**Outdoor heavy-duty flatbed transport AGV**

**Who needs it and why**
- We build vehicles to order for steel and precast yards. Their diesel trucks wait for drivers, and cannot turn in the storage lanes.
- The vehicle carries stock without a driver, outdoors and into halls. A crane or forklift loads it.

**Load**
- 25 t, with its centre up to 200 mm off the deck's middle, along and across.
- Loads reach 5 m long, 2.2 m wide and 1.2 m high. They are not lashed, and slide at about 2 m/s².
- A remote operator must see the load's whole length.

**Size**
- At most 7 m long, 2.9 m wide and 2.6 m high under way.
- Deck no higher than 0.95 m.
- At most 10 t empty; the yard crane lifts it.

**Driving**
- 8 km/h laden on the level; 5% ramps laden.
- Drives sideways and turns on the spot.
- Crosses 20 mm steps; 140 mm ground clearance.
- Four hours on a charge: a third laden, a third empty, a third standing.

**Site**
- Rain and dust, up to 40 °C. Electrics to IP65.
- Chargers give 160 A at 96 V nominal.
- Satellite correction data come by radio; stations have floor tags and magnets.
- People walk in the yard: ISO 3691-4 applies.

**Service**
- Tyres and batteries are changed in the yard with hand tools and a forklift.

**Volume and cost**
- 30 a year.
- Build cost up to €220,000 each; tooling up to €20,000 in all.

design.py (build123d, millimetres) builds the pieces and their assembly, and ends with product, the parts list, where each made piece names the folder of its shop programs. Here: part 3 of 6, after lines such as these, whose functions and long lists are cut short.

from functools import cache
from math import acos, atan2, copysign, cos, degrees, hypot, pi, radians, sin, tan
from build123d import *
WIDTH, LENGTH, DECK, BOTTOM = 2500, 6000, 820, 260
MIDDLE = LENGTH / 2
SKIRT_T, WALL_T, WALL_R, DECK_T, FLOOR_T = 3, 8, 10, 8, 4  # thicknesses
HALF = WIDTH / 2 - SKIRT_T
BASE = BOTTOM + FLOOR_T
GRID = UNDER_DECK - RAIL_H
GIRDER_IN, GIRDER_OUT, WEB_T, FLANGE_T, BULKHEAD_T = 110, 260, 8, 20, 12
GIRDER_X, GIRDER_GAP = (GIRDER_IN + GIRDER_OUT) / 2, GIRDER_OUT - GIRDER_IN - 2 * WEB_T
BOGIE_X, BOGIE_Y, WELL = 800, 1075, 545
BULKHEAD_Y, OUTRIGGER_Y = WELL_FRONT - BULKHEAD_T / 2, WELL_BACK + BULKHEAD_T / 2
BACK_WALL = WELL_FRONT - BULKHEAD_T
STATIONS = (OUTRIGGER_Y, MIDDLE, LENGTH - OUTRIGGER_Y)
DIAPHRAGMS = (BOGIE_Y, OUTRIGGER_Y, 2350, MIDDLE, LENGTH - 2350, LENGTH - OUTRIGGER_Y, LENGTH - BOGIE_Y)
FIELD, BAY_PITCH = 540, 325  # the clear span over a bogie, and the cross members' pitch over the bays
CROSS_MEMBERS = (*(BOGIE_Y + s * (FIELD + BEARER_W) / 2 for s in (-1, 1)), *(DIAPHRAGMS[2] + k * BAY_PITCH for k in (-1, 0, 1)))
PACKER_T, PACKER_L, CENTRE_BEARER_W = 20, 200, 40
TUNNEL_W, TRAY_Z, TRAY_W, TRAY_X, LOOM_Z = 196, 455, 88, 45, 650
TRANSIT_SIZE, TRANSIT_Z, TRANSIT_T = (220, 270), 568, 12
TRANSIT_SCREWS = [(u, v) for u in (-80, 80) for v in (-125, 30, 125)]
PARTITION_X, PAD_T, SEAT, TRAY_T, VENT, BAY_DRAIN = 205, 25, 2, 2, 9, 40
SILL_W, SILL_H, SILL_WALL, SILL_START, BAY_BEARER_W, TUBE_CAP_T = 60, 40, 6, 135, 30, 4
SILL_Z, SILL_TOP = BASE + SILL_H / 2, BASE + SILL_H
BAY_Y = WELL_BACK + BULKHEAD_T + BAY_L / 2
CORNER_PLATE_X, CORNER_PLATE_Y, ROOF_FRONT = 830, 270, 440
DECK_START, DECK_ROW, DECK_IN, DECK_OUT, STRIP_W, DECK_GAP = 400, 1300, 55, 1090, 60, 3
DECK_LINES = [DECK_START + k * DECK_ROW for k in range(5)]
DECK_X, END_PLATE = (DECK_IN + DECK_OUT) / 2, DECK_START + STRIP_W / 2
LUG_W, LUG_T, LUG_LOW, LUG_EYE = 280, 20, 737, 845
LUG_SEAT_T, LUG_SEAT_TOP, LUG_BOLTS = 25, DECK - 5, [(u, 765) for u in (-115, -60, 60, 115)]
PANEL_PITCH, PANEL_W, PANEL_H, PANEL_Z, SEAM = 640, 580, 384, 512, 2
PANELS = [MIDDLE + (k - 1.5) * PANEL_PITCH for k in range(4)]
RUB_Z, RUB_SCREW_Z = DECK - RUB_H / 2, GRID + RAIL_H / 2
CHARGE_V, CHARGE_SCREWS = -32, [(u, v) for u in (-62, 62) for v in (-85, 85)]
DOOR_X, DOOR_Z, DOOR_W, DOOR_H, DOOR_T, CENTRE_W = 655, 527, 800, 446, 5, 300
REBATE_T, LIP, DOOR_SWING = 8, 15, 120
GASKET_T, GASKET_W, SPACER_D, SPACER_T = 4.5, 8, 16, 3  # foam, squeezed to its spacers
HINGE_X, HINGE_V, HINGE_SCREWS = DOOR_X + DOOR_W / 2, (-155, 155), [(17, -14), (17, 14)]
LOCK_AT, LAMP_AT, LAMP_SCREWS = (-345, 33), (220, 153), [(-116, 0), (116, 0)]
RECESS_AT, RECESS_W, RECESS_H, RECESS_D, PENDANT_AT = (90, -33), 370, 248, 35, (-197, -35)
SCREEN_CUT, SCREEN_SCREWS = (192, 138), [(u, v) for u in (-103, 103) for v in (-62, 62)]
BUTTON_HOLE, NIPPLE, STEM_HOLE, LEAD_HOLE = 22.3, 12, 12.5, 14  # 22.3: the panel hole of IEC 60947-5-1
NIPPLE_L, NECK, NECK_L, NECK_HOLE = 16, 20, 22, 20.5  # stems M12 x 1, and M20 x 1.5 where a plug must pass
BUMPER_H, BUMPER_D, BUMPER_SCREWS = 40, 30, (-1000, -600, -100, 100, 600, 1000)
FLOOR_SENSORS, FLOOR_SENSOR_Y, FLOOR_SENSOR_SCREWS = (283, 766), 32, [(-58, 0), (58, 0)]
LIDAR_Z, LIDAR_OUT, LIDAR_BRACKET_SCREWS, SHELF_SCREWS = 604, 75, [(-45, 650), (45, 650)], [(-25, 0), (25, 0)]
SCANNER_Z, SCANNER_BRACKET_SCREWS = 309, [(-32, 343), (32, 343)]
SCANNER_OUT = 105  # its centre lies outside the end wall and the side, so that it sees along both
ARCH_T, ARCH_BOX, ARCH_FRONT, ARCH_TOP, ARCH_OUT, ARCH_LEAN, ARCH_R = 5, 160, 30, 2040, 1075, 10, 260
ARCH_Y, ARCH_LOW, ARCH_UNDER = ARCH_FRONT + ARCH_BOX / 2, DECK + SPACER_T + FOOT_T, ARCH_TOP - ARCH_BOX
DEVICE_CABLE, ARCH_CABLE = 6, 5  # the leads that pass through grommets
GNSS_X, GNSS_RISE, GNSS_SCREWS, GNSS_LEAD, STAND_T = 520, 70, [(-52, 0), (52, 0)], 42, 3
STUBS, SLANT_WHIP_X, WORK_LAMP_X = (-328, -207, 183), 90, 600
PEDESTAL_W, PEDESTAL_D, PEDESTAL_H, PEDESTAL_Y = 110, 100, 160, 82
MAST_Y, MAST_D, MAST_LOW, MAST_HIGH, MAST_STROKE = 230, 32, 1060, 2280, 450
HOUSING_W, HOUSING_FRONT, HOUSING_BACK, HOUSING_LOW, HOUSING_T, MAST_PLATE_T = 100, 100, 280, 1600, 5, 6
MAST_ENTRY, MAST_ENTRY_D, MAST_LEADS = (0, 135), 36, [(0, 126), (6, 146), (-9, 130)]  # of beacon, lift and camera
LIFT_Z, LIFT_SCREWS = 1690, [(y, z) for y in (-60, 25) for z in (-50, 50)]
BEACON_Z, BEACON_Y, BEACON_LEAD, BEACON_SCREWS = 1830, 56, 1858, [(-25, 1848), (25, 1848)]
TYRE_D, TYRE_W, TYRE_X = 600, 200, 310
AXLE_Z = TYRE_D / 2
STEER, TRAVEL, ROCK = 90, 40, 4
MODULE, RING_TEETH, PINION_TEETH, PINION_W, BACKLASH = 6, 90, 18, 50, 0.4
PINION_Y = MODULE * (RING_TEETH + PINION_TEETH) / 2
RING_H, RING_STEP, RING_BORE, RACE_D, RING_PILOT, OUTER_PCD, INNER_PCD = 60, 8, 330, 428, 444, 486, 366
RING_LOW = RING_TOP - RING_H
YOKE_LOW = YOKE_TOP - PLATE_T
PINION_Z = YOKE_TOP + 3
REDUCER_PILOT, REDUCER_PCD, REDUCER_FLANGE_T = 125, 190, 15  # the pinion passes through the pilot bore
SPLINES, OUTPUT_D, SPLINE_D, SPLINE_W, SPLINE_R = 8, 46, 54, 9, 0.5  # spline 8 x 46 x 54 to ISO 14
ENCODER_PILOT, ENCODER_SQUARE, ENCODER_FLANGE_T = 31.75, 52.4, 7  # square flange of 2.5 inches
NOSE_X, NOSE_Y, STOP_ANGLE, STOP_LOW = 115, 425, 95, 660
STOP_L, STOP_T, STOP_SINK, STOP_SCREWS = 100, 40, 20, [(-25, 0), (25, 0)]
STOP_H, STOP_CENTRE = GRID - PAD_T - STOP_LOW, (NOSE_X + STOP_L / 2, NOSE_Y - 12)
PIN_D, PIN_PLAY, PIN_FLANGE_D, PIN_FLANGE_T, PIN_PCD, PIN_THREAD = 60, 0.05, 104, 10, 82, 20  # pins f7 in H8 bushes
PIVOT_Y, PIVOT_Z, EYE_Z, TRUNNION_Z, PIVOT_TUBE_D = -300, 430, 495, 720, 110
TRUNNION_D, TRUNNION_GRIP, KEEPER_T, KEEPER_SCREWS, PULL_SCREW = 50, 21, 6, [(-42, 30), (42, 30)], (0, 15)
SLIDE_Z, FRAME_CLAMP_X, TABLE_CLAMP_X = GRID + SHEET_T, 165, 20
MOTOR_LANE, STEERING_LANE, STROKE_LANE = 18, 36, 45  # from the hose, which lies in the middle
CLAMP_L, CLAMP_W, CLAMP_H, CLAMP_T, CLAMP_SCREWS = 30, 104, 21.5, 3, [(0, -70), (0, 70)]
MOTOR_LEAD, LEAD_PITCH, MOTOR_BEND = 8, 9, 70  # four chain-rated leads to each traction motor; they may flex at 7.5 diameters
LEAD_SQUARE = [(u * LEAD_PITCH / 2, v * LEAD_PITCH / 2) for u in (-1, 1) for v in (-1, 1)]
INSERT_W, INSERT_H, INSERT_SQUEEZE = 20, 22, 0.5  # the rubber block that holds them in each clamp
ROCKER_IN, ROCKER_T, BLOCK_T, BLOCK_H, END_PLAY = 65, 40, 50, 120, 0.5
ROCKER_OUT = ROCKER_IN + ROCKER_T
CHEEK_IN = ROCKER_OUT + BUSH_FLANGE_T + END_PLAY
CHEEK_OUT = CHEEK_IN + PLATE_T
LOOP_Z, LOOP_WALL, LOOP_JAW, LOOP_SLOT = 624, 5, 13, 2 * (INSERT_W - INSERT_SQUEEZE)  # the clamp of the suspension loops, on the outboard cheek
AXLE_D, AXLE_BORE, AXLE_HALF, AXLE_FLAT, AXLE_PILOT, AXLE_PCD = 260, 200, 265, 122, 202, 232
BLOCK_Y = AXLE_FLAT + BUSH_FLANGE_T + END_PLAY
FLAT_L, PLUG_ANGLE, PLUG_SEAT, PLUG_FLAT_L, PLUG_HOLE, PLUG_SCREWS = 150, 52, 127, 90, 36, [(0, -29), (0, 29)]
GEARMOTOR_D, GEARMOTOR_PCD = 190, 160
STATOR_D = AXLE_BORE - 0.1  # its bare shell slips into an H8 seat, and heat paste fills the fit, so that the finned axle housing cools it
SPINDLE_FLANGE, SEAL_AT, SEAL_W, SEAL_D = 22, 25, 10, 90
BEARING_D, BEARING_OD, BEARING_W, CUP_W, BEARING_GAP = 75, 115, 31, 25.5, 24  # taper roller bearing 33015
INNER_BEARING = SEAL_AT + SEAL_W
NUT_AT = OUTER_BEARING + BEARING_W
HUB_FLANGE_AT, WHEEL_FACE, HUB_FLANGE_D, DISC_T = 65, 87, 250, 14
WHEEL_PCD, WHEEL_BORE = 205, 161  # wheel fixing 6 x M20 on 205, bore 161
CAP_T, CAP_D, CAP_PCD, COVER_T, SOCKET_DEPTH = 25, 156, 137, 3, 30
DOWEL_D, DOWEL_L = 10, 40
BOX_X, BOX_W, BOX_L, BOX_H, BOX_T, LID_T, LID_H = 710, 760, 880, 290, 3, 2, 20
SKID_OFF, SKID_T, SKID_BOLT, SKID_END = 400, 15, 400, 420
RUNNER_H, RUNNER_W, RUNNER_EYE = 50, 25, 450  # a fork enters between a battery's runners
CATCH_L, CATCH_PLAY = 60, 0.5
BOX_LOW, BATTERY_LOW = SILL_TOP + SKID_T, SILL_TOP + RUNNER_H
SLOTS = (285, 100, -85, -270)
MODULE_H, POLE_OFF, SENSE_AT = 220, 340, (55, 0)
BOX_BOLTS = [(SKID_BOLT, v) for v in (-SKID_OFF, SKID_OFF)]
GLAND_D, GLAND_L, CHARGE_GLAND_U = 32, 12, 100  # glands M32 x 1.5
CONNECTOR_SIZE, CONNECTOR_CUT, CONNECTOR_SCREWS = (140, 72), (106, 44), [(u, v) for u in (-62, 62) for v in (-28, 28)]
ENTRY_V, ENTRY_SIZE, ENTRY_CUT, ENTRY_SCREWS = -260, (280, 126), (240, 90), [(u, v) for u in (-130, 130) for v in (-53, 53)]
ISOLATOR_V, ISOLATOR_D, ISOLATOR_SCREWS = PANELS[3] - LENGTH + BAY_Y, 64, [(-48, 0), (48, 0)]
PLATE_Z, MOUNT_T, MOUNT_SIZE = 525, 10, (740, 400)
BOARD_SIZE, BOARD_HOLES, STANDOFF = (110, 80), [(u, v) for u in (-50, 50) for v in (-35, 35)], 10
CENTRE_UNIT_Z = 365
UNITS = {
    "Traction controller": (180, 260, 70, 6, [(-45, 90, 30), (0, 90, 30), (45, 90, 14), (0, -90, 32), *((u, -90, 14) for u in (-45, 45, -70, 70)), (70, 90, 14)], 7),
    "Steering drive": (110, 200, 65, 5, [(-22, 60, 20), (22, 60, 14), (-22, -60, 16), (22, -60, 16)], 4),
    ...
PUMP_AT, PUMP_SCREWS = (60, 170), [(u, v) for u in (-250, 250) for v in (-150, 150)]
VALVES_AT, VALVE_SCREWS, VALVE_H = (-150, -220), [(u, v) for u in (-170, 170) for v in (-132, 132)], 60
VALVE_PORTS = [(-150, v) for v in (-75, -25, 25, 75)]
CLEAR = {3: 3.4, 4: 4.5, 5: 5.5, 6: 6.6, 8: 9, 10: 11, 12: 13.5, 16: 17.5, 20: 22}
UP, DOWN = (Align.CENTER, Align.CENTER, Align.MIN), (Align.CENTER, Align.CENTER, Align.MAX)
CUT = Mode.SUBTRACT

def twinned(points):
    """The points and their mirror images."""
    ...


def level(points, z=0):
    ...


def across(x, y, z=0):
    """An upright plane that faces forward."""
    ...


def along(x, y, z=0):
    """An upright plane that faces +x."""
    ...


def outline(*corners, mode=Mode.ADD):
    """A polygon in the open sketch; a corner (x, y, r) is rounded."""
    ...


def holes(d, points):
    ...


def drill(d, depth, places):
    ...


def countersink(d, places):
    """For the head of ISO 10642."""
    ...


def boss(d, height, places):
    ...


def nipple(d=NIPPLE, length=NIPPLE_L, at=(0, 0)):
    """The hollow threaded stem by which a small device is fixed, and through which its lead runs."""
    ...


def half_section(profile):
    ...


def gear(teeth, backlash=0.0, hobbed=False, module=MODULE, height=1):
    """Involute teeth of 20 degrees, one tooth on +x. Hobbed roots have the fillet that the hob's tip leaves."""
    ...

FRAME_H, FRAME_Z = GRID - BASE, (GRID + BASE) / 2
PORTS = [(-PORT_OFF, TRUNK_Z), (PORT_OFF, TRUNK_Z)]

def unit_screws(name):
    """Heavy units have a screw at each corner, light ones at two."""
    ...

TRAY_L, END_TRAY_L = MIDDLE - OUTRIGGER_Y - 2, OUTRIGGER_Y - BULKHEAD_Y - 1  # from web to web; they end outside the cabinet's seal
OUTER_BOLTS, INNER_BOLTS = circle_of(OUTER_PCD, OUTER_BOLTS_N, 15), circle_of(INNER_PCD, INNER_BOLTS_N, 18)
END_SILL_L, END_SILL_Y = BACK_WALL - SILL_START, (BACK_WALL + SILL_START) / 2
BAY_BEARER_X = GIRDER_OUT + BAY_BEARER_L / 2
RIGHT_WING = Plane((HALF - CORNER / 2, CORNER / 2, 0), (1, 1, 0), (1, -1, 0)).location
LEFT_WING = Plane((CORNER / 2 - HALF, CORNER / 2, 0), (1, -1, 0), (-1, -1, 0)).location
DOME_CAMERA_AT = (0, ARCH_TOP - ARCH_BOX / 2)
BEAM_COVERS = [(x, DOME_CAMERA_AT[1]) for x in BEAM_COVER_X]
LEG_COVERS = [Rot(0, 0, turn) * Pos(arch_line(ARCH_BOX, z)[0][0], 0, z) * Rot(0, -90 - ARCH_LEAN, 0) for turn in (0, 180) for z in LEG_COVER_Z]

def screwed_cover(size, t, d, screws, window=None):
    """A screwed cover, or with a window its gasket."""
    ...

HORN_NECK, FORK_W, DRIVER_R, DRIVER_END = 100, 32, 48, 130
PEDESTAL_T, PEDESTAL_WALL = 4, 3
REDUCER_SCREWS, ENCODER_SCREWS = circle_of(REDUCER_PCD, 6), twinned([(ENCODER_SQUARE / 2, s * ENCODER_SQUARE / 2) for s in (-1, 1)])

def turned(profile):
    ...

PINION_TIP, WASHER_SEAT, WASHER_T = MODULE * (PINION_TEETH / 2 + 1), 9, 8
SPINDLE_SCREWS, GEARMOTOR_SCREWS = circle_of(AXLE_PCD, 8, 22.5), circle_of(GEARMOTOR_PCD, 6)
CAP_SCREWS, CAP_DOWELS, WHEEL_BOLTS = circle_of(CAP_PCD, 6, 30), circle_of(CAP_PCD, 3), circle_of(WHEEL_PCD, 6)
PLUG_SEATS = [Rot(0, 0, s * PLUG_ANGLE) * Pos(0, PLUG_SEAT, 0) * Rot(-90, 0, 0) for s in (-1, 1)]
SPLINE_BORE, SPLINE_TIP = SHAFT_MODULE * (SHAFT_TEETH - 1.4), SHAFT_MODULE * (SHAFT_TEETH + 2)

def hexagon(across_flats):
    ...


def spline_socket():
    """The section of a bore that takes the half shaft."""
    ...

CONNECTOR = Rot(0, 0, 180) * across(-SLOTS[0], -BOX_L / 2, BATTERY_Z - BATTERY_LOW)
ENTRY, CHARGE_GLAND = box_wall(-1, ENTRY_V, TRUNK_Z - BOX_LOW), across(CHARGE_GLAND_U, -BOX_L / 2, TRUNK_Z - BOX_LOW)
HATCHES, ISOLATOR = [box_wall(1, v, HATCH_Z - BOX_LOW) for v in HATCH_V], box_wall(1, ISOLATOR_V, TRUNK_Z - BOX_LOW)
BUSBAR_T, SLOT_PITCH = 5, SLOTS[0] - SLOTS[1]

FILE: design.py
def make_nut(d, across_flats, height):
    with BuildPart() as nut:
        with BuildSketch():
            hexagon(across_flats)
            Circle(d / 2, mode=CUT)
        extrude(amount=height)
    return nut.part


def make_nylon_insert_nut():
    with BuildPart() as nut:
        add(make_nut(5, 8, 4.7))
        boss(7.5, 1.5, [Pos(0, 0, 4.7)])
        drill(5, 1.5, [Pos(0, 0, 6.2)])
    return nut.part


def make_spring_pin():
    """Slotted, to ISO 8752; drawn as it sits in its hole."""
    with BuildPart() as pin:
        revolve(half_section([(3, -DOWEL_L), (DOWEL_D / 2, -DOWEL_L, 1), (DOWEL_D / 2, 0, 1), (3, 0)]), Axis.Z)
        Box(DOWEL_D, 1, DOWEL_L, align=(Align.MIN, Align.CENTER, Align.MAX), mode=CUT)
    return pin.part


GLAND_H, CHARGE_LEAD = 34, 22


def make_gland():
    with BuildPart() as gland:
        with BuildSketch():
            hexagon(36)
        extrude(amount=7)
        boss(34, GLAND_H, [Pos()])
        fillet(gland.edges().group_by(Axis.Z)[-1], 5)
        nipple(GLAND_D, GLAND_L)
        drill(CHARGE_LEAD, GLAND_H + GLAND_L, [Pos(0, 0, GLAND_H)])
    return gland.part


def make_burst_vent():
    with BuildPart() as vent:
        with BuildSketch():
            hexagon(41)
        extrude(amount=7)
        boss(40, 18, [Pos()])
        nipple(GLAND_D, GLAND_L)
        drill(24, GLAND_L + 10, [Pos(0, 0, 10)])  # up to its membrane
    return vent.part


SURVEY_D = 15.875  # 5/8-11 UNC


def make_antenna_bolt():
    with BuildPart() as bolt:
        Cylinder(SURVEY_D / 2, 19, align=DOWN)
        with BuildSketch():
            hexagon(24)
        extrude(amount=10)
    return bolt.part


def make_standoff():
    with BuildPart() as post:
        with BuildSketch():
            hexagon(5.5)
        extrude(amount=STANDOFF)
        nipple(3, 5)
        drill(3, 7, [Pos(0, 0, STANDOFF)])
    return post.part


# ======== Bought: running gear
RACE_Z = RING_H / 2


def raceway(r):
    """The ball track between the two rings."""
    return [(r, RACE_Z - 10), (r + 10, RACE_Z), (r, RACE_Z + 10)]


def make_slewing_outer_ring():
    r = RACE_D / 2 + 0.05
    with BuildPart() as ring:
        extrude(gear(RING_TEETH).moved(Pos(0, 0, RING_STEP)), RING_H - RING_STEP - 6)
        boss(OUTER_PCD + 36, RING_H - RING_STEP, [Pos(0, 0, RING_STEP)])
        boss(RING_PILOT - 0.15, 6, [Pos(0, 0, RING_H)])
        revolve(half_section([(0, 0), (r, 0), *raceway(r), (r, RING_H + 6), (0, RING_H + 6)]), Axis.Z, mode=CUT)
        drill(16, 36, level(OUTER_BOLTS, RING_H))
    return ring.part


def make_slewing_inner_ring():
    r, top = RACE_D / 2, RING_H - RING_STEP
    with BuildPart() as ring:
        revolve(half_section([(RING_BORE / 2, 0), (r, 0, 1), *raceway(r), (r, top), (RING_BORE / 2, top)]), Axis.Z)
        drill(CLEAR[16], top, level(INNER_BOLTS, top))
        drill(26, 17, level(INNER_BOLTS, top))
    return ring.part


def make_grease_nipple():
    with BuildPart() as fitting:
        with BuildSketch():
            hexagon(11)
        extrude(amount=14)
        nipple(10, 10)
        boss(6.5, 14, [across(0, 0, 9)])
    return fitting.part


def make_steering_reducer():
    """Its origin is the middle of its mounting face."""
    pilot, rim = REDUCER_PILOT / 2 - 0.03, REDUCER_PCD / 2 + 13
    with BuildPart() as case:
        revolve(half_section([(31.05, 10), (pilot, 10, 1), (pilot, 0), (rim, 0, 1), (rim, -REDUCER_FLANGE_T, 1), (82, -REDUCER_FLANGE_T), (82, -120, 4), (70, -120),
                              (70, -200, 3), (12.05, -200), (12.05, -170), (56, -170), (56, -30), (31.05, -30)]), Axis.Z)
        drill(CLEAR[12], REDUCER_FLANGE_T, level(REDUCER_SCREWS))
    return case.part


def make_steering_output():
    """Planet carriers and the splined output shaft."""
    shoulder = PINION_Z - YOKE_LOW
    end = shoulder + PINION_W - WASHER_SEAT - 1
    with BuildPart() as shaft:
        revolve(half_section([(0, -140), (13, -140), (13, -169.9), (45, -169.9), (45, -110), (20, -110), (20, -100), (55, -100), (55, -30.1), (31, -30.1), (31, shoulder),
                              (OUTPUT_D / 2 - 0.01, shoulder), (OUTPUT_D / 2 - 0.01, end, 1), (0, end)]), Axis.Z)
        with Locations((0, 0, shoulder)):
            with PolarLocations(0, SPLINES // 2, angular_range=180):
                Box(SPLINE_D - 0.8, SPLINE_W - 0.06, end - shoulder - 1, align=UP)
        drill(8, 22, [Pos(0, 0, end)])
    return shaft.part


def make_steering_stator():
    with BuildPart() as stator:
        with BuildSketch(Plane.XY.offset(-200)) as sketch:
            Rectangle(130, 130)
            chamfer(sketch.vertices(), 14)
        extrude(amount=-150)
        with Locations((0, -82, -240)):
            Box(44, 50, 40)  # socket
        revolve(half_section([(0, -200), (12.05, -200), (12.05, -225), (54, -225), (54, -245), (32.5, -245), (32.5, -305), (54, -305), (54, -325),
                              (12.05, -325), (12.05, -350), (0, -350)]), Axis.Z, mode=CUT)
    return stator.part


def make_steering_rotor():
    return turned([(0, -141), (12, -141), (12, -245), (32, -245), (32, -305), (12, -305), (12, -360), (42, -360), (42, -368), (12, -368), (12, -415), (0, -415)])


def make_steering_brake():
    return turned([(12.05, -350), (56, -350), (56, -395, 2), (12.05, -395), (12.05, -368.2), (43, -368.2), (43, -359.8), (12.05, -359.8)])


def make_steering_motor_encoder():
    return turned([(12.05, -395), (35, -395), (35, -425, 3), (0, -425), (0, -416), (12.05, -416)])


def make_steering_encoder():
    with BuildPart() as case:
        revolve(half_section([(5.03, 10), (ENCODER_PILOT / 2 - 0.03, 10, 0.5), (ENCODER_PILOT / 2 - 0.03, 0), (29, 0), (29, -62, 3), (0, -62), (0, -30.1),
                              (20, -30.1), (20, -25.9), (5.03, -25.9)]), Axis.Z)
        with BuildSketch():
            RectangleRounded(63.5, 63.5, 3)
            holes(CLEAR[5], ENCODER_SCREWS)
            holes(20, [(0, 0)])
        extrude(amount=-ENCODER_FLANGE_T)
        boss(14, 14, [Pos(0, 0, -76)])  # M12 socket
    return case.part


def make_steering_encoder_shaft():
    with BuildPart() as shaft:
        revolve(half_section([(0, -30), (19, -30), (19, -26), (5, -26), (5, 60, 0.5), (0, 60)]), Axis.Z)
        with Locations((-5.5, 0, 28)):
            Box(2, 10, 40, align=UP, mode=CUT)
    return shaft.part


PISTON_D, PISTON_H, PISTON_Z, ROD_D = 100, 40, 685, 63
HEAD_TOP, ELBOW_X, ELBOW_D, STROKE_PLUG = 762, 46, 22, (14, -108)
ACCUMULATOR_X, ACCUMULATOR_Y, ACCUMULATOR_D, ACCUMULATOR_L = -12, 108, 95, 205
ACCUMULATORS = [(ACCUMULATOR_X, -ACCUMULATOR_Y), (ACCUMULATOR_X, ACCUMULATOR_Y)]
MANIFOLD_W, MANIFOLD_H, GALLERY_D, GALLERY_Z, STUD_D, STUD_L = 70, 36, 16, 22, 27, 14  # ports M27 x 2 to ISO 6149


def make_cylinder_barrel():
    """Its origin lies between the trunnion sockets. A gallery in its head joins the room over the piston to both accumulators."""
    low = PISTON_Z - PISTON_H / 2 - TRAVEL - TRUNNION_Z
    high, top = low + PISTON_H + 2 * TRAVEL, HEAD_TOP - TRUNNION_Z
    with BuildPart() as barrel:
        revolve(half_section([(0, top), (60, top, 4), (60, low - 43, 4), (0, low - 43)]), Axis.Z)
        Cylinder(68, 2 * MANIFOLD_H)
        Cylinder(35, 2 * (CHEEK_IN - END_PLAY), rotation=(0, 90, 0))
        with BuildSketch():
            with Locations((ACCUMULATOR_X, 0)):
                SlotCenterToCenter(2 * ACCUMULATOR_Y, MANIFOLD_W, rotation=90)
        extrude(amount=MANIFOLD_H)
        drill(ACCUMULATOR_D + 2, MANIFOLD_H, level(ACCUMULATORS))
        drill(PISTON_D + 0.1, high - low, [Pos(0, 0, high)])
        drill(ROD_D + 0.1, 50, [Pos(0, 0, low)])
        drill(TRUNNION_D + 0.02, TRUNNION_GRIP + 1, [Rot(0, 0, turn) * along(CHEEK_IN - END_PLAY, 0) for turn in (0, 180)])
        drill(GALLERY_D, 2 * ACCUMULATOR_Y, [across(*ACCUMULATORS[0], GALLERY_Z)])
        drill(STUD_D, GALLERY_Z + 4, [p * Rot(180, 0, 0) for p in level(ACCUMULATORS)])
        boss(ELBOW_D, 28, [Pos(ELBOW_X, 0, top)])  # G1/4 swivel elbow of the levelling hose, with the burst valve
        boss(14, 28, [Pos(*STROKE_PLUG, MANIFOLD_H)])  # the stroke sensor's elbow plug
    return barrel.part


def make_accumulator():
    """A piston accumulator of 80 bore. Its origin lies on the shoulder of its oil port; the gas valve is at the far end."""
    r = ACCUMULATOR_D / 2
    with BuildPart() as vessel:
        revolve(half_section([(GALLERY_D / 2, -STUD_L), (STUD_D / 2, -STUD_L, 1), (STUD_D / 2, 0), (r, 0, 3), (r, ACCUMULATOR_L, 6), (0, ACCUMULATOR_L),
                              (0, 20), (GALLERY_D / 2, 20)]), Axis.Z)
        with BuildSketch(Plane.XY.offset(ACCUMULATOR_L)):
            hexagon(32)
        extrude(amount=12)
        boss(16, 22, [Pos(0, 0, ACCUMULATOR_L)])
    return vessel.part


def make_cylinder_rod():
    with BuildPart() as rod:
        Cylinder(ROD_D / 2, PISTON_Z - EYE_Z, align=UP)
        boss(PISTON_D, PISTON_H, [Pos(0, 0, PISTON_Z - EYE_Z - PISTON_H / 2)])
        Cylinder(42, 2 * (ROCKER_IN - 1), rotation=(0, 90, 0))
        Cylinder(PIN_D / 2 + 0.01, 2 * ROCKER_IN, rotation=(0, 90, 0), mode=CUT)
    return rod.part


def make_wheel_reducer():
    """Its origin is the middle of its mounting face."""
    with BuildPart() as case:
        revolve(half_section([(35.05, 0), (GEARMOTOR_D / 2, 0, 1), (GEARMOTOR_D / 2, -85, 1), (15.05, -85), (15.05, -76), (68, -76), (68, -20), (35.05, -20)]), Axis.Z)
        drill(10, 22, level(GEARMOTOR_SCREWS))
    return case.part


def make_reducer_output():
    with BuildPart() as carrier:
        revolve(half_section([(0, -1), (35, -1), (35, -20.1), (66, -20.1), (66, -75.9), (16, -75.9), (16, -44), (0, -44)]), Axis.Z)
        extrude(spline_socket(), -SOCKET_DEPTH, mode=CUT)
        drill(SPLINE_BORE, SOCKET_DEPTH, [Pos()])
    return carrier.part

def make_traction_stator():
    r = STATOR_D / 2
    return turned([(15.05, -85), (r, -85, 1), (r, -195, 4), (15.05, -195), (15.05, -183), (86, -183), (86, -163), (65.6, -163), (65.6, -118), (86, -118), (86, -98), (15.05, -98)])


def make_traction_rotor():
    return turned([(0, -45), (15, -45), (15, -118), (65, -118), (65, -163), (15, -163), (15, -203), (58, -203), (58, -211), (15, -211), (15, -254), (0, -254)])


# The motor's socket for power, brake, encoder and thermistor lies inside the stator's circle, so that the gearmotor slides in without a lead
PLUG_PLACE, SOCKET_FACE, PLUG_NOSE_D, PLUG_NOSE_L, PLUG_FLANGE_T, PLUG_H = Pos(0, 0, -AXLE_HALF) * PLUG_SEATS[0], 92, 28, 18, 6, 46


def make_traction_brake():
    socket = PLUG_PLACE * Pos(0, 0, SOCKET_FACE - PLUG_SEAT)
    with BuildPart() as brake:
        revolve(half_section([(15.05, -195), (75, -195), (75, -240, 2), (15.05, -240), (15.05, -211.2), (59, -211.2), (59, -202.8), (15.05, -202.8)]), Axis.Z)
        with Locations(socket * Pos(0, -4)):
            Box(36, 44, 58, align=DOWN)
        drill(PLUG_NOSE_D + 0.2, PLUG_NOSE_L + 1, [socket])
        with Locations(socket * Pos(0, -PLUG_NOSE_D / 2)):
            Box(4.2, 4.2, PLUG_NOSE_L + 1, align=DOWN, mode=CUT)  # keyway
    return brake.part


def make_motor_plug():
    """It ends the motor's four leads, and its gland clamps them on the axle. Its floating insert finds the socket through the axle housing's wall, and its flange seals the hole."""
    face = SOCKET_FACE - PLUG_SEAT
    with BuildPart() as plug:
        add(screwed_cover((44, 76), PLUG_FLANGE_T, 5, PLUG_SCREWS))
        shank, nose, tip = PLUG_HOLE / 2 - 0.3, PLUG_NOSE_D / 2, face - PLUG_NOSE_L
        revolve(half_section([(0, tip), (nose, tip, 1), (nose, face + 2), (shank, face + 2, 1), (shank, PLUG_H, 3), (0, PLUG_H)]), Axis.Z)
        with Locations((0, -nose, face + 2)):
            Box(4, 4, PLUG_NOSE_L, align=DOWN)  # key
    return plug.part


def make_lead_insert():
    """The leads run along x. It is slit to each hole; the slits are not drawn"""
    with BuildPart() as insert:
        with BuildSketch(Plane.YZ):
            Rectangle(INSERT_W, INSERT_H)
            holes(MOTOR_LEAD, LEAD_SQUARE)
        extrude(amount=CLAMP_L / 2, both=True)
    return insert.part


def make_traction_encoder():
    return turned([(15.05, -240), (30, -240), (30, -260, 2), (0, -260), (0, -255), (15.05, -255)])


def make_bearing_cone():
    """With its rollers; the back face is on z = 0."""
    return turned([(BEARING_D / 2, 0, 1), (46, 0), (46, 3), (53.5, BEARING_W - CUP_W), (48, BEARING_W), (BEARING_D / 2, BEARING_W)])


def make_bearing_cup():
    return turned([(53.53, BEARING_W - CUP_W), (BEARING_OD / 2, BEARING_W - CUP_W), (BEARING_OD / 2, BEARING_W, 1), (48.03, BEARING_W)])


def make_hub_seal():
    return turned([(SEAL_D / 2, 0), (BEARING_OD / 2, 0), (BEARING_OD / 2, SEAL_W - 1, 0.5), (55, SEAL_W - 1), (55, 3), (48, 3), (48, 7), (SEAL_D / 2, 7)])


def make_lock_nut():
    with BuildPart() as nut:
        revolve(half_section([(BEARING_D / 2, 0), (44, 0), (49, 3), (49, 13), (BEARING_D / 2, 13)]), Axis.Z)
        with PolarLocations(49, 4):
            Box(7, 8, 13, align=UP, mode=CUT)
    return nut.part


RIM_R, RIM_T = 260, 12


def make_rim():
    face, w, inside = AXLE_HALF + WHEEL_FACE - TYRE_X, TYRE_W / 2, RIM_R - RIM_T
    with BuildPart() as rim:
        revolve(half_section([(WHEEL_BORE / 2, face, 1), (inside, face, 6), (inside, -w, 2), (RIM_R, -w), (RIM_R, w), (inside, w, 2), (inside, face + DISC_T, 6),
                              (WHEEL_BORE / 2, face + DISC_T)]), Axis.Z)
        drill(CLEAR[20], DISC_T, level(WHEEL_BOLTS, face + DISC_T))
    return rim.part


def make_tyre():
    r, w = TYRE_D / 2, TYRE_W / 2
    side = [(RIM_R, w), (r, w - 3, 14), (r, 38), (r - 6, 36), (r - 6, 28), (r, 26)]
    with BuildPart() as tyre:
        with BuildSketch(Plane.XZ):
            outline(*side, *[(c[0], -c[1], *c[2:]) for c in side[::-1]])
        revolve(axis=Axis.Z)
    return tyre.part


# ======== Bought: power, hydraulics and controls
def make_unit(name):
    """A flanged housing with its sockets on the face."""
    w, h, depth, d, sockets, ribs = UNITS[name]
    with BuildPart() as unit:
        with BuildSketch():
            RectangleRounded(w, h, 4)
            holes(CLEAR[d], unit_screws(name))
        extrude(amount=4)
        with BuildSketch():
            RectangleRounded(w - 4, h - 40, 5)
        extrude(amount=depth)
        if ribs:
            with Locations((0, 0 if h > 180 else 26, depth)):
                with GridLocations((w - 30) / (ribs - 1), 0, ribs, 1):
                    Box(4, h - 140 if h > 180 else h - 100, 8, align=UP)
        for u, v, size in sockets:
            boss(size, 12, [Pos(u, v, depth)])
    return unit.part


def make_battery_module():
    """Ten prismatic cells between end plates."""
    with BuildPart() as module:
        Box(140, 2 * SKID_OFF + 30, 6, align=UP)
        drill(CLEAR[8], 6, level([(0, -SKID_OFF), (0, SKID_OFF)], 6))
        Box(172, 760, MODULE_H - 6, align=UP)
        with GridLocations(0, 74, 1, 10):
            Box(180, 71, MODULE_H, align=UP)
        boss(34, 12, level([(0, -POLE_OFF), (0, POLE_OFF)], MODULE_H))
        drill(8, 14, level([(0, -POLE_OFF), (0, POLE_OFF)], MODULE_H + 12))
        boss(16, 12, [Pos(*SENSE_AT, MODULE_H)])  # socket for the cell taps and thermistors
    return module.part


CONNECTOR_POLES, CONNECTOR_IN, CONNECTOR_OUT = (5, -28, 36), 30, 24  # plus, minus and bus
# to the connector, to the pack's two ends, and to the modules' sense sockets
BMS_H, BMS_SOCKETS = 60, [*((-u, 330, d) for u, d in zip(CONNECTOR_POLES, (27, 27, 14))), (-20, -POLE_OFF, 27), (30, POLE_OFF - 170, 27), *((-40, v, 14) for v in (-30, 0, 30))]
TERMINAL_L, TERMINAL_R = 60, 11


def make_cable_lug():
    with BuildPart() as lug:
        with BuildSketch():
            with Locations((5, 0)):
                RectangleRounded(40, 30, 4)
            holes(8.4, [(0, 0)])
        extrude(amount=BUSBAR_T)
        boss(2 * TERMINAL_R, TERMINAL_L - 21, [along(21, 0, TERMINAL_R + 0.5)])
    return lug.part


def make_battery_manager():
    with BuildPart() as unit:
        Box(110, 2 * SKID_OFF + 30, 6, align=UP)
        drill(CLEAR[8], 6, level([(0, -SKID_OFF), (0, SKID_OFF)], 6))
        Box(136, 760, BMS_H, align=UP)
        for u, v, size in BMS_SOCKETS:
            boss(size, 12, [Pos(u, v, BMS_H)])
    return unit.part


def make_battery_connector():
    """The receptacle, with the cable's plug in it."""
    with BuildPart() as connector:
        add(screwed_cover(CONNECTOR_SIZE, 4, 5, CONNECTOR_SCREWS))
        with BuildSketch(Plane.XY.offset(-CONNECTOR_IN)):
            RectangleRounded(CONNECTOR_CUT[0] - 2, CONNECTOR_CUT[1] - 2, 5)
        extrude(amount=CONNECTOR_IN + CONNECTOR_OUT)
    return connector.part


def pierce(place, size, depth):
    """Holes for the cables that cross a place, each of its cable's size."""
    for u, v, d in crossings(place, size):
        drill(d, 2 * depth, [Pos(u, v, depth)])


def make_transit(end):
    """A frame of split rubber blocks that seals the bulkhead's two windows."""
    with BuildPart() as frame:
        add(screwed_cover(TRANSIT_SIZE, TRANSIT_T, 5, TRANSIT_SCREWS))
        pierce(TRANSITS[end], TRANSIT_SIZE, TRANSIT_T)
    return frame.part


def make_cable_entry():
    with BuildPart() as frame:
        add(screwed_cover(ENTRY_SIZE, 4, 5, ENTRY_SCREWS))
        with BuildSketch():
            RectangleRounded(*ENTRY_CUT, 5)
        extrude(amount=TRANSIT_T)
        pierce(POWER * ENTRY, ENTRY_CUT, TRANSIT_T)
    return frame.part


def make_lead_grommet(hole, wall, lead, leads=((0, 0),)):
    """Drawn as it sits: tight on its leads, and with a lip on each side of the wall."""
    r = hole / 2
    with BuildPart() as grommet:
        revolve(half_section([(0, -wall - 2), (r - 0.5, -wall - 2), (r + 0.6, -wall), (r, -wall), (r, 0), (r + 2.5, 0), (r + 2.5, 2, 1), (0, 2)]), Axis.Z)
        drill(lead, wall + 4, level(leads, 2))
    return grommet.part


def make_mast_grommet():
    """It goes in from below."""
    return make_lead_grommet(MAST_ENTRY_D, ARCH_T, ARCH_CABLE, [(x - MAST_ENTRY[0], MAST_ENTRY[1] - y) for x, y in MAST_LEADS])


def make_isolator():
    """Its handle stands on an extension shaft, in the side panel."""
    reach = WIDTH / 2 - BOX_X - BOX_W / 2 + BOX_T
    with BuildPart() as switch:
        Box(116, 90, 50, align=DOWN)
        boss(ISOLATOR_D, 14, [Pos()])
        boss(14, reach, [Pos()])
        boss(ISOLATOR_D, 10, [Pos(0, 0, reach - 10)])
        with Locations((0, 0, reach)):
            Box(14, 56, 16, align=UP)
        drill(5, 10, level(ISOLATOR_SCREWS))
    return switch.part


def make_charge_socket():
    with BuildPart() as socket:
        with BuildSketch():
            RectangleRounded(150, 200, 12)
            holes(CLEAR[5], CHARGE_SCREWS)
        extrude(amount=4)
        with BuildSketch():
            RectangleRounded(104, 150, 20)  # flap
        extrude(amount=16)
        with Locations((0, 74, 12)):
            Cylinder(9, 64, rotation=(0, 90, 0))  # the flap's hinge
        with BuildSketch():
            RectangleRounded(100, 120, 8)
        extrude(amount=-50)
    return socket.part


PUMP_PORT, STARTER_PLUG = (-120, -60, 250), (-65, 30)


def make_power_unit():
    """Tank, pump manifold and motor on one foot."""
    with BuildPart() as unit:
        with BuildSketch():
            RectangleRounded(540, 340, 12)
            holes(CLEAR[8], PUMP_SCREWS)
        extrude(amount=6)
        with BuildSketch():
            with Locations((90, 0)):
                RectangleRounded(280, 270, 25)
        extrude(amount=250)
        with Locations((-85, 0, 0)):
            Box(90, 170, PUMP_PORT[2] - 12, align=UP)
        boss(150, 170, [Pos(-130, 0, 130) * Rot(0, -90, 0)])
        boss(50, 25, [Pos(150, 60, 250)])  # filler and breather
        for v in (-60, 0, 60):
            boss(24, 12, [Pos(PUMP_PORT[0] + 25, v, PUMP_PORT[2] - 12)])
        boss(14, 12, [Pos(*STARTER_PLUG, PUMP_PORT[2] - 12)])
    return unit.part


VALVE_INLETS = [(-105, v) for v in (60, 20, -60, -20)]


def make_valve_block():
    with BuildPart() as block:
        with BuildSketch():
            RectangleRounded(380, 290, 8)
            holes(CLEAR[8], VALVE_SCREWS)
        extrude(amount=6)
        Box(360, 230, VALVE_H, align=UP)
        boss(26, 12, level(VALVE_PORTS + VALVE_INLETS, VALVE_H))  # G1/4 ports to the cylinders, G3/8 to the pump, and two plugs
        with Locations((0, -115, 34)):
            with GridLocations(40, 0, 8, 1):
                Box(36, 60, 44)  # solenoids
        with Locations((70, 0, VALVE_H)):
            with GridLocations(50, 100, 4, 2):
                Cylinder(11, 45, align=UP)  # a relief valve and a pressure sensor for each cylinder
    return block.part


# ======== Bought: what shows outside
HINGE_PIN_Z, LEAF_T = 7, 5


def hinge_leaf(side):
    """The wall's leaf (1) carries the outer knuckles and the pin, the door's leaf (-1) the middle knuckle."""
    with BuildPart() as leaf:
        with Locations((side * 18, 0, 0)):
            Box(21, 52, LEAF_T, align=UP)
        for v, width in ([(-18.1, 15.8), (18.1, 15.8)] if side > 0 else [(0, 20)]):
            with Locations((0, v, HINGE_PIN_Z)):
                Cylinder(6.5, width, rotation=(90, 0, 0))
            with Locations((side * 5, v, 1)):
                Box(6, width, LEAF_T - 1, align=UP)
        with Locations((0, 0, HINGE_PIN_Z)):
            Cylinder(3 if side > 0 else 3.04, 52, rotation=(90, 0, 0), mode=Mode.ADD if side > 0 else CUT)
        if side < 0:  # the stop, which lands on the wall's leaf
            with Locations(Pos(0, 0, HINGE_PIN_Z) * Rot(0, -DOOR_SWING, 0) * Pos(9.5, 0, 0)):
                Box(9, 20, 2 * (HINGE_PIN_Z - LEAF_T))
        places = level([(side * u, v) for u, v in HINGE_SCREWS], LEAF_T)
        drill(CLEAR[5], LEAF_T, places)
        countersink(5, places)
    return leaf.part


CAM_AT, CAM_T = WALL_T + REBATE_T, 4


def make_lock_body():
    with BuildPart() as body:
        with BuildSketch():
            with Locations((0, -42)):
                RectangleRounded(30, 130, 8)
        extrude(amount=8)
        nipple(22, CAM_AT - 0.1)
        drill(12.1, CAM_AT + 8, [Pos(0, 0, 8)])
    return body.part


def make_lock_handle():
    with BuildPart() as handle:
        with BuildSketch(Plane.XY.offset(8.1)):
            with Locations((0, -40)):
                RectangleRounded(20, 106, 8)
        extrude(amount=7)
        boss(12, CAM_AT + 9, [Pos(0, 0, -CAM_AT)])
        with Locations((0, 0, -CAM_AT)):
            Box(8, 8, CAM_T - 0.2, align=DOWN)
        drill(5, 12, [Pos(0, 0, 0.2 - CAM_AT - CAM_T) * Rot(180, 0, 0)])
    return handle.part


def make_lock_cam():
    """Its lead-ins draw the door onto the gasket."""
    top, ramp = -CAM_AT, 2.5
    with BuildPart() as cam:
        with BuildSketch(Plane.XZ):
            outline((-11, top - CAM_T), (56, top - CAM_T), (56, top - ramp), (48, top), (-11, top))
        extrude(amount=10, both=True)
        with BuildSketch(Plane.YZ.offset(32)):
            outline((3, top), (10, top - ramp), (10, top + 1), (3, top + 1))
            mirror(about=Plane.YZ)
        extrude(amount=30, mode=CUT)
        Box(8.1, 8.1, 60, mode=CUT)
    return cam.part


def make_spacer(bore=8.4, d=SPACER_D):
    return turned([(bore / 2, 0), (d / 2, 0), (d / 2, SPACER_T), (bore / 2, SPACER_T)])


def make_marker_lamp_body():
    with BuildPart() as body:
        with BuildSketch():
            SlotOverall(258, 58)
            holes(CLEAR[5], LAMP_SCREWS)
        extrude(amount=9)
    return body.part


def make_marker_lamp_lens():
    with BuildPart() as lens:
        with BuildSketch(Plane.XY.offset(9)):
            SlotOverall(218, 36)
        extrude(amount=8)
        fillet(lens.edges().group_by(Axis.Z)[-1], 6)
    return lens.part


def make_touchscreen():
    with BuildPart() as screen:
        with BuildSketch():
            RectangleRounded(220, 156, 6)
        extrude(amount=9)
        Box(SCREEN_CUT[0] - 2, SCREEN_CUT[1] - 2, 36, align=DOWN)
        with Locations((0, 0, 9)):
            Box(160, 96, 2, align=DOWN, mode=CUT)
        drill(4, 7.5, [p * Rot(180, 0, 0) for p in level(SCREEN_SCREWS)])
    return screen.part


def make_screen_glass():
    with BuildPart() as glass:
        with Locations((0, 0, 7)):
            Box(158, 94, 1.5, align=UP)
    return glass.part


def make_button():
    return turned([(0, -40), (11, -40), (11, 0), (14.5, 0), (14.5, 9, 1.5), (11, 9), (11, 11, 1), (0, 11)])


def make_stop_button():
    return turned([(0, -45), (11, -45), (11, 0), (15, 0), (15, 9), (10, 9), (10, 15), (20, 15), (20, 26, 4), (0, 28)])


def capped_box(w, h, depth, r, d=NIPPLE, length=NIPPLE_L):
    with BuildPart() as box:
        with BuildSketch():
            RectangleRounded(w, h, r)
        extrude(amount=depth)
        fillet(box.edges().group_by(Axis.Z)[-1], min(3, r - 1))
        nipple(d, length)
    return box.part


def make_pendant_socket():
    with BuildPart() as socket:
        add(capped_box(116, 116, 14, 6, 22, 30))
        with BuildSketch():
            with Locations((0, 68)):
                RectangleRounded(68, 44, 5)  # the flap's hinge
        extrude(amount=10)
    return socket.part


def make_depth_camera():
    with BuildPart() as camera:
        add(capped_box(100, 26, 16, 12, NECK, NECK_L))
        drill(14, 2, level([(-36, 0), (36, 0)], 16))
    return camera.part


def make_safety_edge():
    """A rubber sensing profile on its aluminium carrier."""
    with BuildPart() as edge:
        with BuildSketch(Plane.YZ):
            outline((-19, 0), (19, 0), (19, 40, 16), (-19, 40, 16))
            outline((-12, 18, 2), (12, 18, 2), (12, 35, 10), (-12, 35, 10), mode=CUT)
        extrude(amount=WIDTH / 2, both=True)
        drill(8, 14, [Pos(u, 0, 0) * Rot(180, 0, 0) for u in BUMPER_SCREWS])
    return edge.part


def make_floor_sensor():
    with BuildPart() as sensor:
        with BuildSketch():
            with Locations((0, 32)):
                RectangleRounded(150, 100, 8)
            holes(CLEAR[4], FLOOR_SENSOR_SCREWS)
        extrude(amount=26)
        drill(8.5, 10, level(FLOOR_SENSOR_SCREWS, 26))
    return sensor.part


def sensor_head(r, h):
    """A round scanner with its window band; two screws hold it from below."""
    with BuildPart() as head:
        revolve(half_section([(0, 0), (r, 0, 1), (r, 0.25 * h), (r - 2, 0.25 * h), (r - 2, 0.8 * h), (r, 0.8 * h), (r, h, 4), (0, h)]), Axis.Z)
        drill(5, 9, [p * Rot(180, 0, 0) for p in level(SHELF_SCREWS)])
    return head.part


def make_lidar():
    return sensor_head(52, 72)


def make_safety_scanner():
    return sensor_head(42, 62)


def dome(r, base, *stem):
    with BuildPart() as part:
        with BuildSketch(Plane.XZ):
            outline((0, 0), (r, 0), (r, base + 0.8 * r, 0.75 * r), (0, base + 0.8 * r))
        revolve(axis=Axis.Z)
        nipple(*stem)
    return part.part


def lens(r, z):
    with BuildPart() as part:
        with BuildSketch(Plane.XZ):
            outline((0, z), (r, z), (r, z + r, 0.95 * r), (0, z + r))
        revolve(axis=Axis.Z)
    return part.part


def make_dome_camera():
    return turned([(0, -NECK_L), (NECK / 2, -NECK_L), (NECK / 2, 0), (62, 0), (62, 30), (56, 46), (42, 56), (0, 56)])


def make_whip(lean, length, stem):
    """A rod antenna on a knuckle; lean is the rod's angle from the stem."""
    with BuildPart() as whip:
        nipple()
        boss(22, 8, [Pos()])
        boss(12, stem, [Pos()])
        with Locations((0, 0, stem)):
            Sphere(9)
        boss(11, length, [Pos(0, 0, stem) * Rot(0, lean, 0)])
    return whip.part


def make_stub_antenna():
    return turned([(0, -NIPPLE_L), (NIPPLE / 2, -NIPPLE_L), (NIPPLE / 2, 0), (24, 0), (24, 14, 5), (9, 22), (6, 78, 2), (0, 78)])


def make_gnss_antenna():
    with BuildPart() as antenna:
        with BuildSketch(Plane.XZ):
            outline((0, 0), (24, 0), (28, 16, 6), (76, 44, 5), (76, 56, 6), (35, 78, 90), (0, 78))
        revolve(axis=Axis.Z)
        drill(SURVEY_D, 20, [Rot(180, 0, 0)])
    return antenna.part


WORK_LAMP_DROP = 50


def make_work_lamp():
    """Hangs from its stem; z points down and y forward."""
    with BuildPart() as lamp:
        nipple(NECK, NECK_L)
        boss(28, 20, [Pos()])
        with BuildSketch(Plane((0, -20, WORK_LAMP_DROP), (1, 0, 0), (0, 1, 0))):
            Ellipse(55, 35)
        extrude(amount=45)
        chamfer(lamp.edges().group_by(Axis.Y)[0], 5)
    return lamp.part


def make_work_lamp_lens():
    with BuildPart() as glass:
        with BuildSketch(Plane((0, 25, WORK_LAMP_DROP), (1, 0, 0), (0, 1, 0))):
            Ellipse(38, 22)
        extrude(amount=4)
    return glass.part


def make_horn():
    """Its mouth is toward +z, and its origin between the bracket's screws; the driver stands behind them."""
    with BuildPart() as horn:
        with BuildSketch(Plane.XZ):
            outline((0, -DRIVER_END), (DRIVER_R, -DRIVER_END, 20), (DRIVER_R, -45, 3), (DRIVER_R - 6, -39), (DRIVER_R - 6, -26), (DRIVER_R, -20, 3),
                    (DRIVER_R, 40, 60), (72, 105, 80), (100, 135), (100, 142), (94, 142), (66, 108, 80), (40, 50), (30, 50),
                    (26, 125, 18), (0, 125))
        revolve(axis=Axis.Z)
        Cylinder(12, HORN_NECK, rotation=(0, 90, 0))
        drill(6, 14, [Rot(0, turn, 0) * Pos(0, 0, HORN_NECK / 2) for turn in (-90, 90)])
    return horn.part


def make_beacon_base():
    return turned([(0, -10), (6, -10), (6, 0), (39, 0, 3), (39, 43), (0, 43)])


def make_beacon_lens():
    return turned([(0, 43), (37, 43), (37, 155, 10), (0, 155)])


def make_mast_lift():
    """The rack head with its worm gearmotor."""
    x = HOUSING_W / 2 - HOUSING_T
    with BuildPart() as lift:
        with Locations((x - 44, -25, 0)):
            Box(88, 130, 140)
        boss(62, 70, [Pos(0, -56, 70)])
        drill(MAST_D + 0.1, 140, [Pos(0, 0, 70)])
        drill(6, 12, [along(x, y, z) for y, z in LIFT_SCREWS])
    return lift.part


def make_mast_rack():
    with BuildPart() as rack:
        Cylinder(MAST_D / 2, MAST_HIGH - MAST_LOW, align=UP)
        drill(NIPPLE, 12, [Pos(0, 0, MAST_HIGH - MAST_LOW)])
    return rack.part


def make_mast_camera():
    with BuildPart() as camera:
        nipple(length=10)
        boss(NIPPLE, 9, [Pos()])  # room for its jam nut
        boss(26, 11, [Pos(0, 0, 9)])
        boss(50, 70, [Pos(0, -20, 42) * Rot(-90, 0, 0)])
    return camera.part


# ======== Where the copies stand
FLIP = Rot(180, 0, 0)
ENDS = [Pos(), Pos(0, LENGTH) * Rot(0, 0, 180)]


def within(frames, *places):
    return [frame * place for frame in frames for place in places]


def ends(*places):
    """At the front, and turned round at the rear."""
    return within(ENDS, *places)


def mirrored(place, keep):
    """The place on the other side. It keeps two of its axes; the piece is symmetric along the third."""
    plane = Plane(place)
    origin, x, z = (Vector(-v.X, v.Y, v.Z) for v in (plane.origin, plane.x_dir, plane.z_dir))
    return Plane(origin, x if "x" in keep else -x, z if "z" in keep else -z).location


def sides(*places, keep="xy"):
    return [*places, *(mirrored(place, keep) for place in places)]


def corners(*places, keep="xy"):
    return ends(*sides(*places, keep=keep))


def underside(points, z=0):
    return [place * FLIP for place in level(points, z)]


def on_skirt(points, out=0):
    return [along(WIDTH / 2 + out, y, z) for y, z in points]


def on_doors(points, z=0, turn=0):
    """Points are given for the door whose hinges are on +x."""
    return corners(*[across(DOOR_X + u, -z, DOOR_Z + v) * Rot(0, 0, turn) for u, v in points], keep="yz")


def lengthwise(x, y, z):
    """For a tube drawn along x, so that its -y wall faces +x."""
    return Pos(x, y, z) * Rot(0, 0, 90)


DOOR_NAMES = ("front cabinet door", "control door", "rear right door", "rear left door")
BOGIE_NAMES = ("front left", "front right", "rear right", "rear left")
BOGIES = ends(Pos(BOGIE_X, BOGIE_Y), Pos(-BOGIE_X, BOGIE_Y))
AXLES = within(BOGIES, along(0, 0, AXLE_Z))
WHEELS = within(BOGIES, *[Rot(0, 0, turn) * along(AXLE_HALF, 0, AXLE_Z) for turn in (0, 180)])
STEERING = within(BOGIES, Pos(0, PINION_Y, YOKE_LOW))
PINIONS = within(BOGIES, Pos(0, PINION_Y, PINION_Z) * Rot(0, 0, -90))
ENCODERS = within(BOGIES, Pos(0, -PINION_Y, YOKE_LOW))
ENCODER_PINIONS = within(BOGIES, Pos(0, -PINION_Y, PINION_Z) * Rot(0, 0, 90))
RINGS = within(BOGIES, Pos(0, 0, RING_LOW))
PIVOT_PINS = within(BOGIES, along(CHEEK_OUT, PIVOT_Y, PIVOT_Z))
EYE_PINS = within(BOGIES, along(ROCKER_OUT, 0, EYE_Z))
AXLE_PINS = within(BOGIES, *[Rot(0, 0, turn) * across(0, -BLOCK_Y - BLOCK_T, AXLE_Z) for turn in (0, 180)])
TRUNNION_PINS = within(BOGIES, *[Rot(0, 0, turn) * along(CHEEK_OUT, 0, TRUNNION_Z) for turn in (0, 180)])
BEARINGS = within(WHEELS, Pos(0, 0, INNER_BEARING)), within(WHEELS, Pos(0, 0, NUT_AT) * FLIP)
STOPS = within(BOGIES, *sides(Rot(0, 0, -STOP_ANGLE) * Pos(*STOP_CENTRE, STOP_LOW) * FLIP, keep="xz"))
INWARD = [bogie * Rot(0, 0, 180 * (k % 2)) for k, bogie in enumerate(BOGIES)]  # with the girder on -x
TABLES, CYLINDERS, MOTOR_PLUGS = within(INWARD, Pos(0, 0, SLIDE_Z)), within(INWARD, Pos(0, 0, TRUNNION_Z)), within(WHEELS, PLUG_PLACE)
TABLE_CLAMPS, FRAME_CLAMPS = within(TABLES, Pos(-TABLE_CLAMP_X, 0)), within(TABLES, Pos(FRAME_CLAMP_X - BOGIE_X, 0))
LOOP_CLAMPS, INSERT_SEATS = within(INWARD, along(CHEEK_IN, 0, LOOP_Z)), level([(0, -MOTOR_LANE), (0, MOTOR_LANE)], INSERT_H / 2)
BATTERIES = ends(Pos(BOX_X, BAY_Y, BATTERY_LOW))
POWER, HYDRAULICS = Pos(BOX_X, LENGTH - BAY_Y, BOX_LOW), ENDS[1] * Pos(BOX_X, LENGTH - BAY_Y, SILL_TOP)
BOXES = [*BATTERIES, POWER]
CONTROL_PLATE, DRIVE_PLATES, POWER_PLATE = across(-DOOR_X, BACK_WALL, PLATE_Z), ends(across(DOOR_X, BACK_WALL, PLATE_Z)), POWER * Pos(0, 0, BOX_T)
CENTRE_UNITS, TRANSITS = ends(across(0, BACK_WALL, CENTRE_UNIT_Z)), ends(across(0, BACK_WALL, TRANSIT_Z))
SKID_TOPS = within(BATTERIES, Pos(0, 0, SKID_T - RUNNER_H)) + [POWER, HYDRAULICS * Pos(0, 0, MOUNT_T)]
CONNECTORS, POWER_HATCHES = within(BATTERIES, CONNECTOR), within([POWER], *HATCHES)
ARCH_COVERS = [Pos(x, ARCH_FRONT + ARCH_BOX, z) * Rot(-90, 0, 0) for x, z in BEAM_COVERS] + within([Pos(0, ARCH_Y)], *LEG_COVERS)
RECESS = across(-DOOR_X - RECESS_AT[0], DOOR_T + RECESS_D, DOOR_Z + RECESS_AT[1])
PENDANT = across(-DOOR_X - PENDANT_AT[0], 0, DOOR_Z + PENDANT_AT[1])
DECK_PLATES = [Pos(s * DECK_X, y + DECK_ROW / 2, DECK) for y in DECK_LINES[:-1] for s in (1, -1)]
LUGS = corners(along(HALF + LUG_SEAT_T + LUG_T / 2, BOGIE_Y), keep="yz")
SIDE_PANELS = sides(*on_skirt([(y, PANEL_Z) for y in PANELS]), keep="yz")
CHARGE = SIDE_PANELS[2] * Pos(0, CHARGE_V)
HINGES = ends(*[across(s * HINGE_X, 0, DOOR_Z + v) * Rot(0, 0, 90 - 90 * s) for s in (1, -1) for v in HINGE_V])
LIDARS = ends(RIGHT_WING * Pos(0, LIDAR_Z, LIDAR_OUT) * Rot(-90, 0, 0))
SCANNERS = ends(LEFT_WING * Pos(0, SCANNER_Z, SCANNER_OUT) * Rot(-90, 0, 0))
GUIDES = ends(*underside([(x, FLOOR_SENSOR_Y) for x in FLOOR_SENSORS], BOTTOM))
STANDS = level(twinned([(GNSS_X, ARCH_Y)]), ARCH_TOP)
PEDESTAL = Pos(0, PEDESTAL_Y, ARCH_TOP)
TOP_LIDAR = PEDESTAL * Pos(0, 0, PEDESTAL_H + 2 * PEDESTAL_T)
WORK_LAMPS = underside(twinned([(WORK_LAMP_X, ARCH_Y - 30)]), ARCH_UNDER)
BEACON, DOME_CAMERA = Pos(0, BEACON_Y, BEACON_Z) * FLIP, across(0, ARCH_FRONT, DOME_CAMERA_AT[1])
PUMP, VALVES = HYDRAULICS * Pos(*PUMP_AT, MOUNT_T), HYDRAULICS * Pos(*VALVES_AT, MOUNT_T)
POLE_TOP = BOX_T + MODULE_H + 12
LINKS = [((SLOTS[1] + SLOTS[2]) / 2, POLE_OFF), ((SLOTS[2] + SLOTS[3]) / 2, -POLE_OFF)]
END_POLES = [Pos(SLOTS[1], -POLE_OFF, POLE_TOP), Pos(SLOTS[3], POLE_OFF, POLE_TOP) * Rot(0, 0, -90)]

AT = {
    # frame
    "Outer girder web": sides(along(GIRDER_OUT - WEB_T / 2, MIDDLE)),
    "Inner girder web": sides(along(GIRDER_IN + WEB_T / 2, MIDDLE)),
    "Bottom flange": sides(Pos(GIRDER_X, MIDDLE, BASE + FLANGE_T / 2)),
    "Top flange": ends(Pos(GIRDER_X, MIDDLE, GRID - FLANGE_T / 2)),
    "Diaphragm": sides(*[across(GIRDER_X, y, FRAME_Z) for y in DIAPHRAGMS]),
    "Port sleeve": sides(*[Pos(GIRDER_X, MIDDLE + y, z) for y, z in PORTS]),
    "Tunnel web": [across(0, y) for y in STATIONS],
    "Cable tray": corners(Pos(TRAY_X, MIDDLE - 1 - TRAY_L / 2, TRAY_Z), keep="yz"),
    "End tray": corners(Pos(TRAY_X, BULKHEAD_Y + END_TRAY_L / 2, TRAY_Z), keep="yz"),
    "End bulkhead": ends(across(0, BULKHEAD_Y)),
    "Outrigger": sides(*[across(GIRDER_OUT, y) for y in STATIONS]),
    "Left pad": within(BOGIES[::2], Pos(0, 0, GRID - PAD_T) * Rot(0, 180, 0)),
    "Right pad": within(BOGIES[1::2], Pos(0, 0, GRID - PAD_T) * Rot(0, 180, 0)),

    "Steering stop": STOPS,
    "Stop screw": within(STOPS, *level(STOP_SCREWS, -STOP_SINK)),
    "Skid catch": within(SKID_TOPS, *level([(GIRDER_OUT + CATCH_L / 2 - BOX_X, v) for _, v in BOX_BOLTS], CATCH_PLAY)),
    "Cabinet roof": ends(Pos(0, (ROOF_FRONT + BACK_WALL) / 2, GRID - FLOOR_T)),
    "Partition": corners(along(PARTITION_X, 0)),
    "End floor": ends(Pos(0, 0, BOTTOM)),
    "Bay floor": corners(Pos(0, BAY_Y, BOTTOM + FLOOR_T / 2)),
    "Tunnel floor": [Pos(0, MIDDLE, BOTTOM)],
    "Sill": corners(lengthwise(HALF - SILL_W / 2, BAY_Y, SILL_Z)),
    "End sill": corners(lengthwise(HALF - SILL_W / 2, END_SILL_Y, SILL_Z)),
    "Sill cap": corners(across(HALF - SILL_W / 2, SILL_START, SILL_Z), keep="yz"),
    "Bay bearer": corners(*[Pos(BAY_BEARER_X, BAY_Y + s * SKID_OFF, SILL_Z) for s in (-1, 1)], keep="xz"),
    "Cross member": ends(*[Pos(0, y, RUB_SCREW_Z) for y in CROSS_MEMBERS]),
    "Deck bearer": [Pos(0, y, RUB_SCREW_Z) for y in DECK_LINES[1:-1]],
    "End bearer": ends(Pos(0, DECK_START, RUB_SCREW_Z)),
    "Deck packer": corners(*[lengthwise(GIRDER_IN + PACKER_T / 2, BOGIE_Y + s * (FIELD - PACKER_L) / 2, RUB_SCREW_Z) for s in (-1, 1)]),
    "Centre bearer": ends(lengthwise(0, BOGIE_Y, RUB_SCREW_Z)),
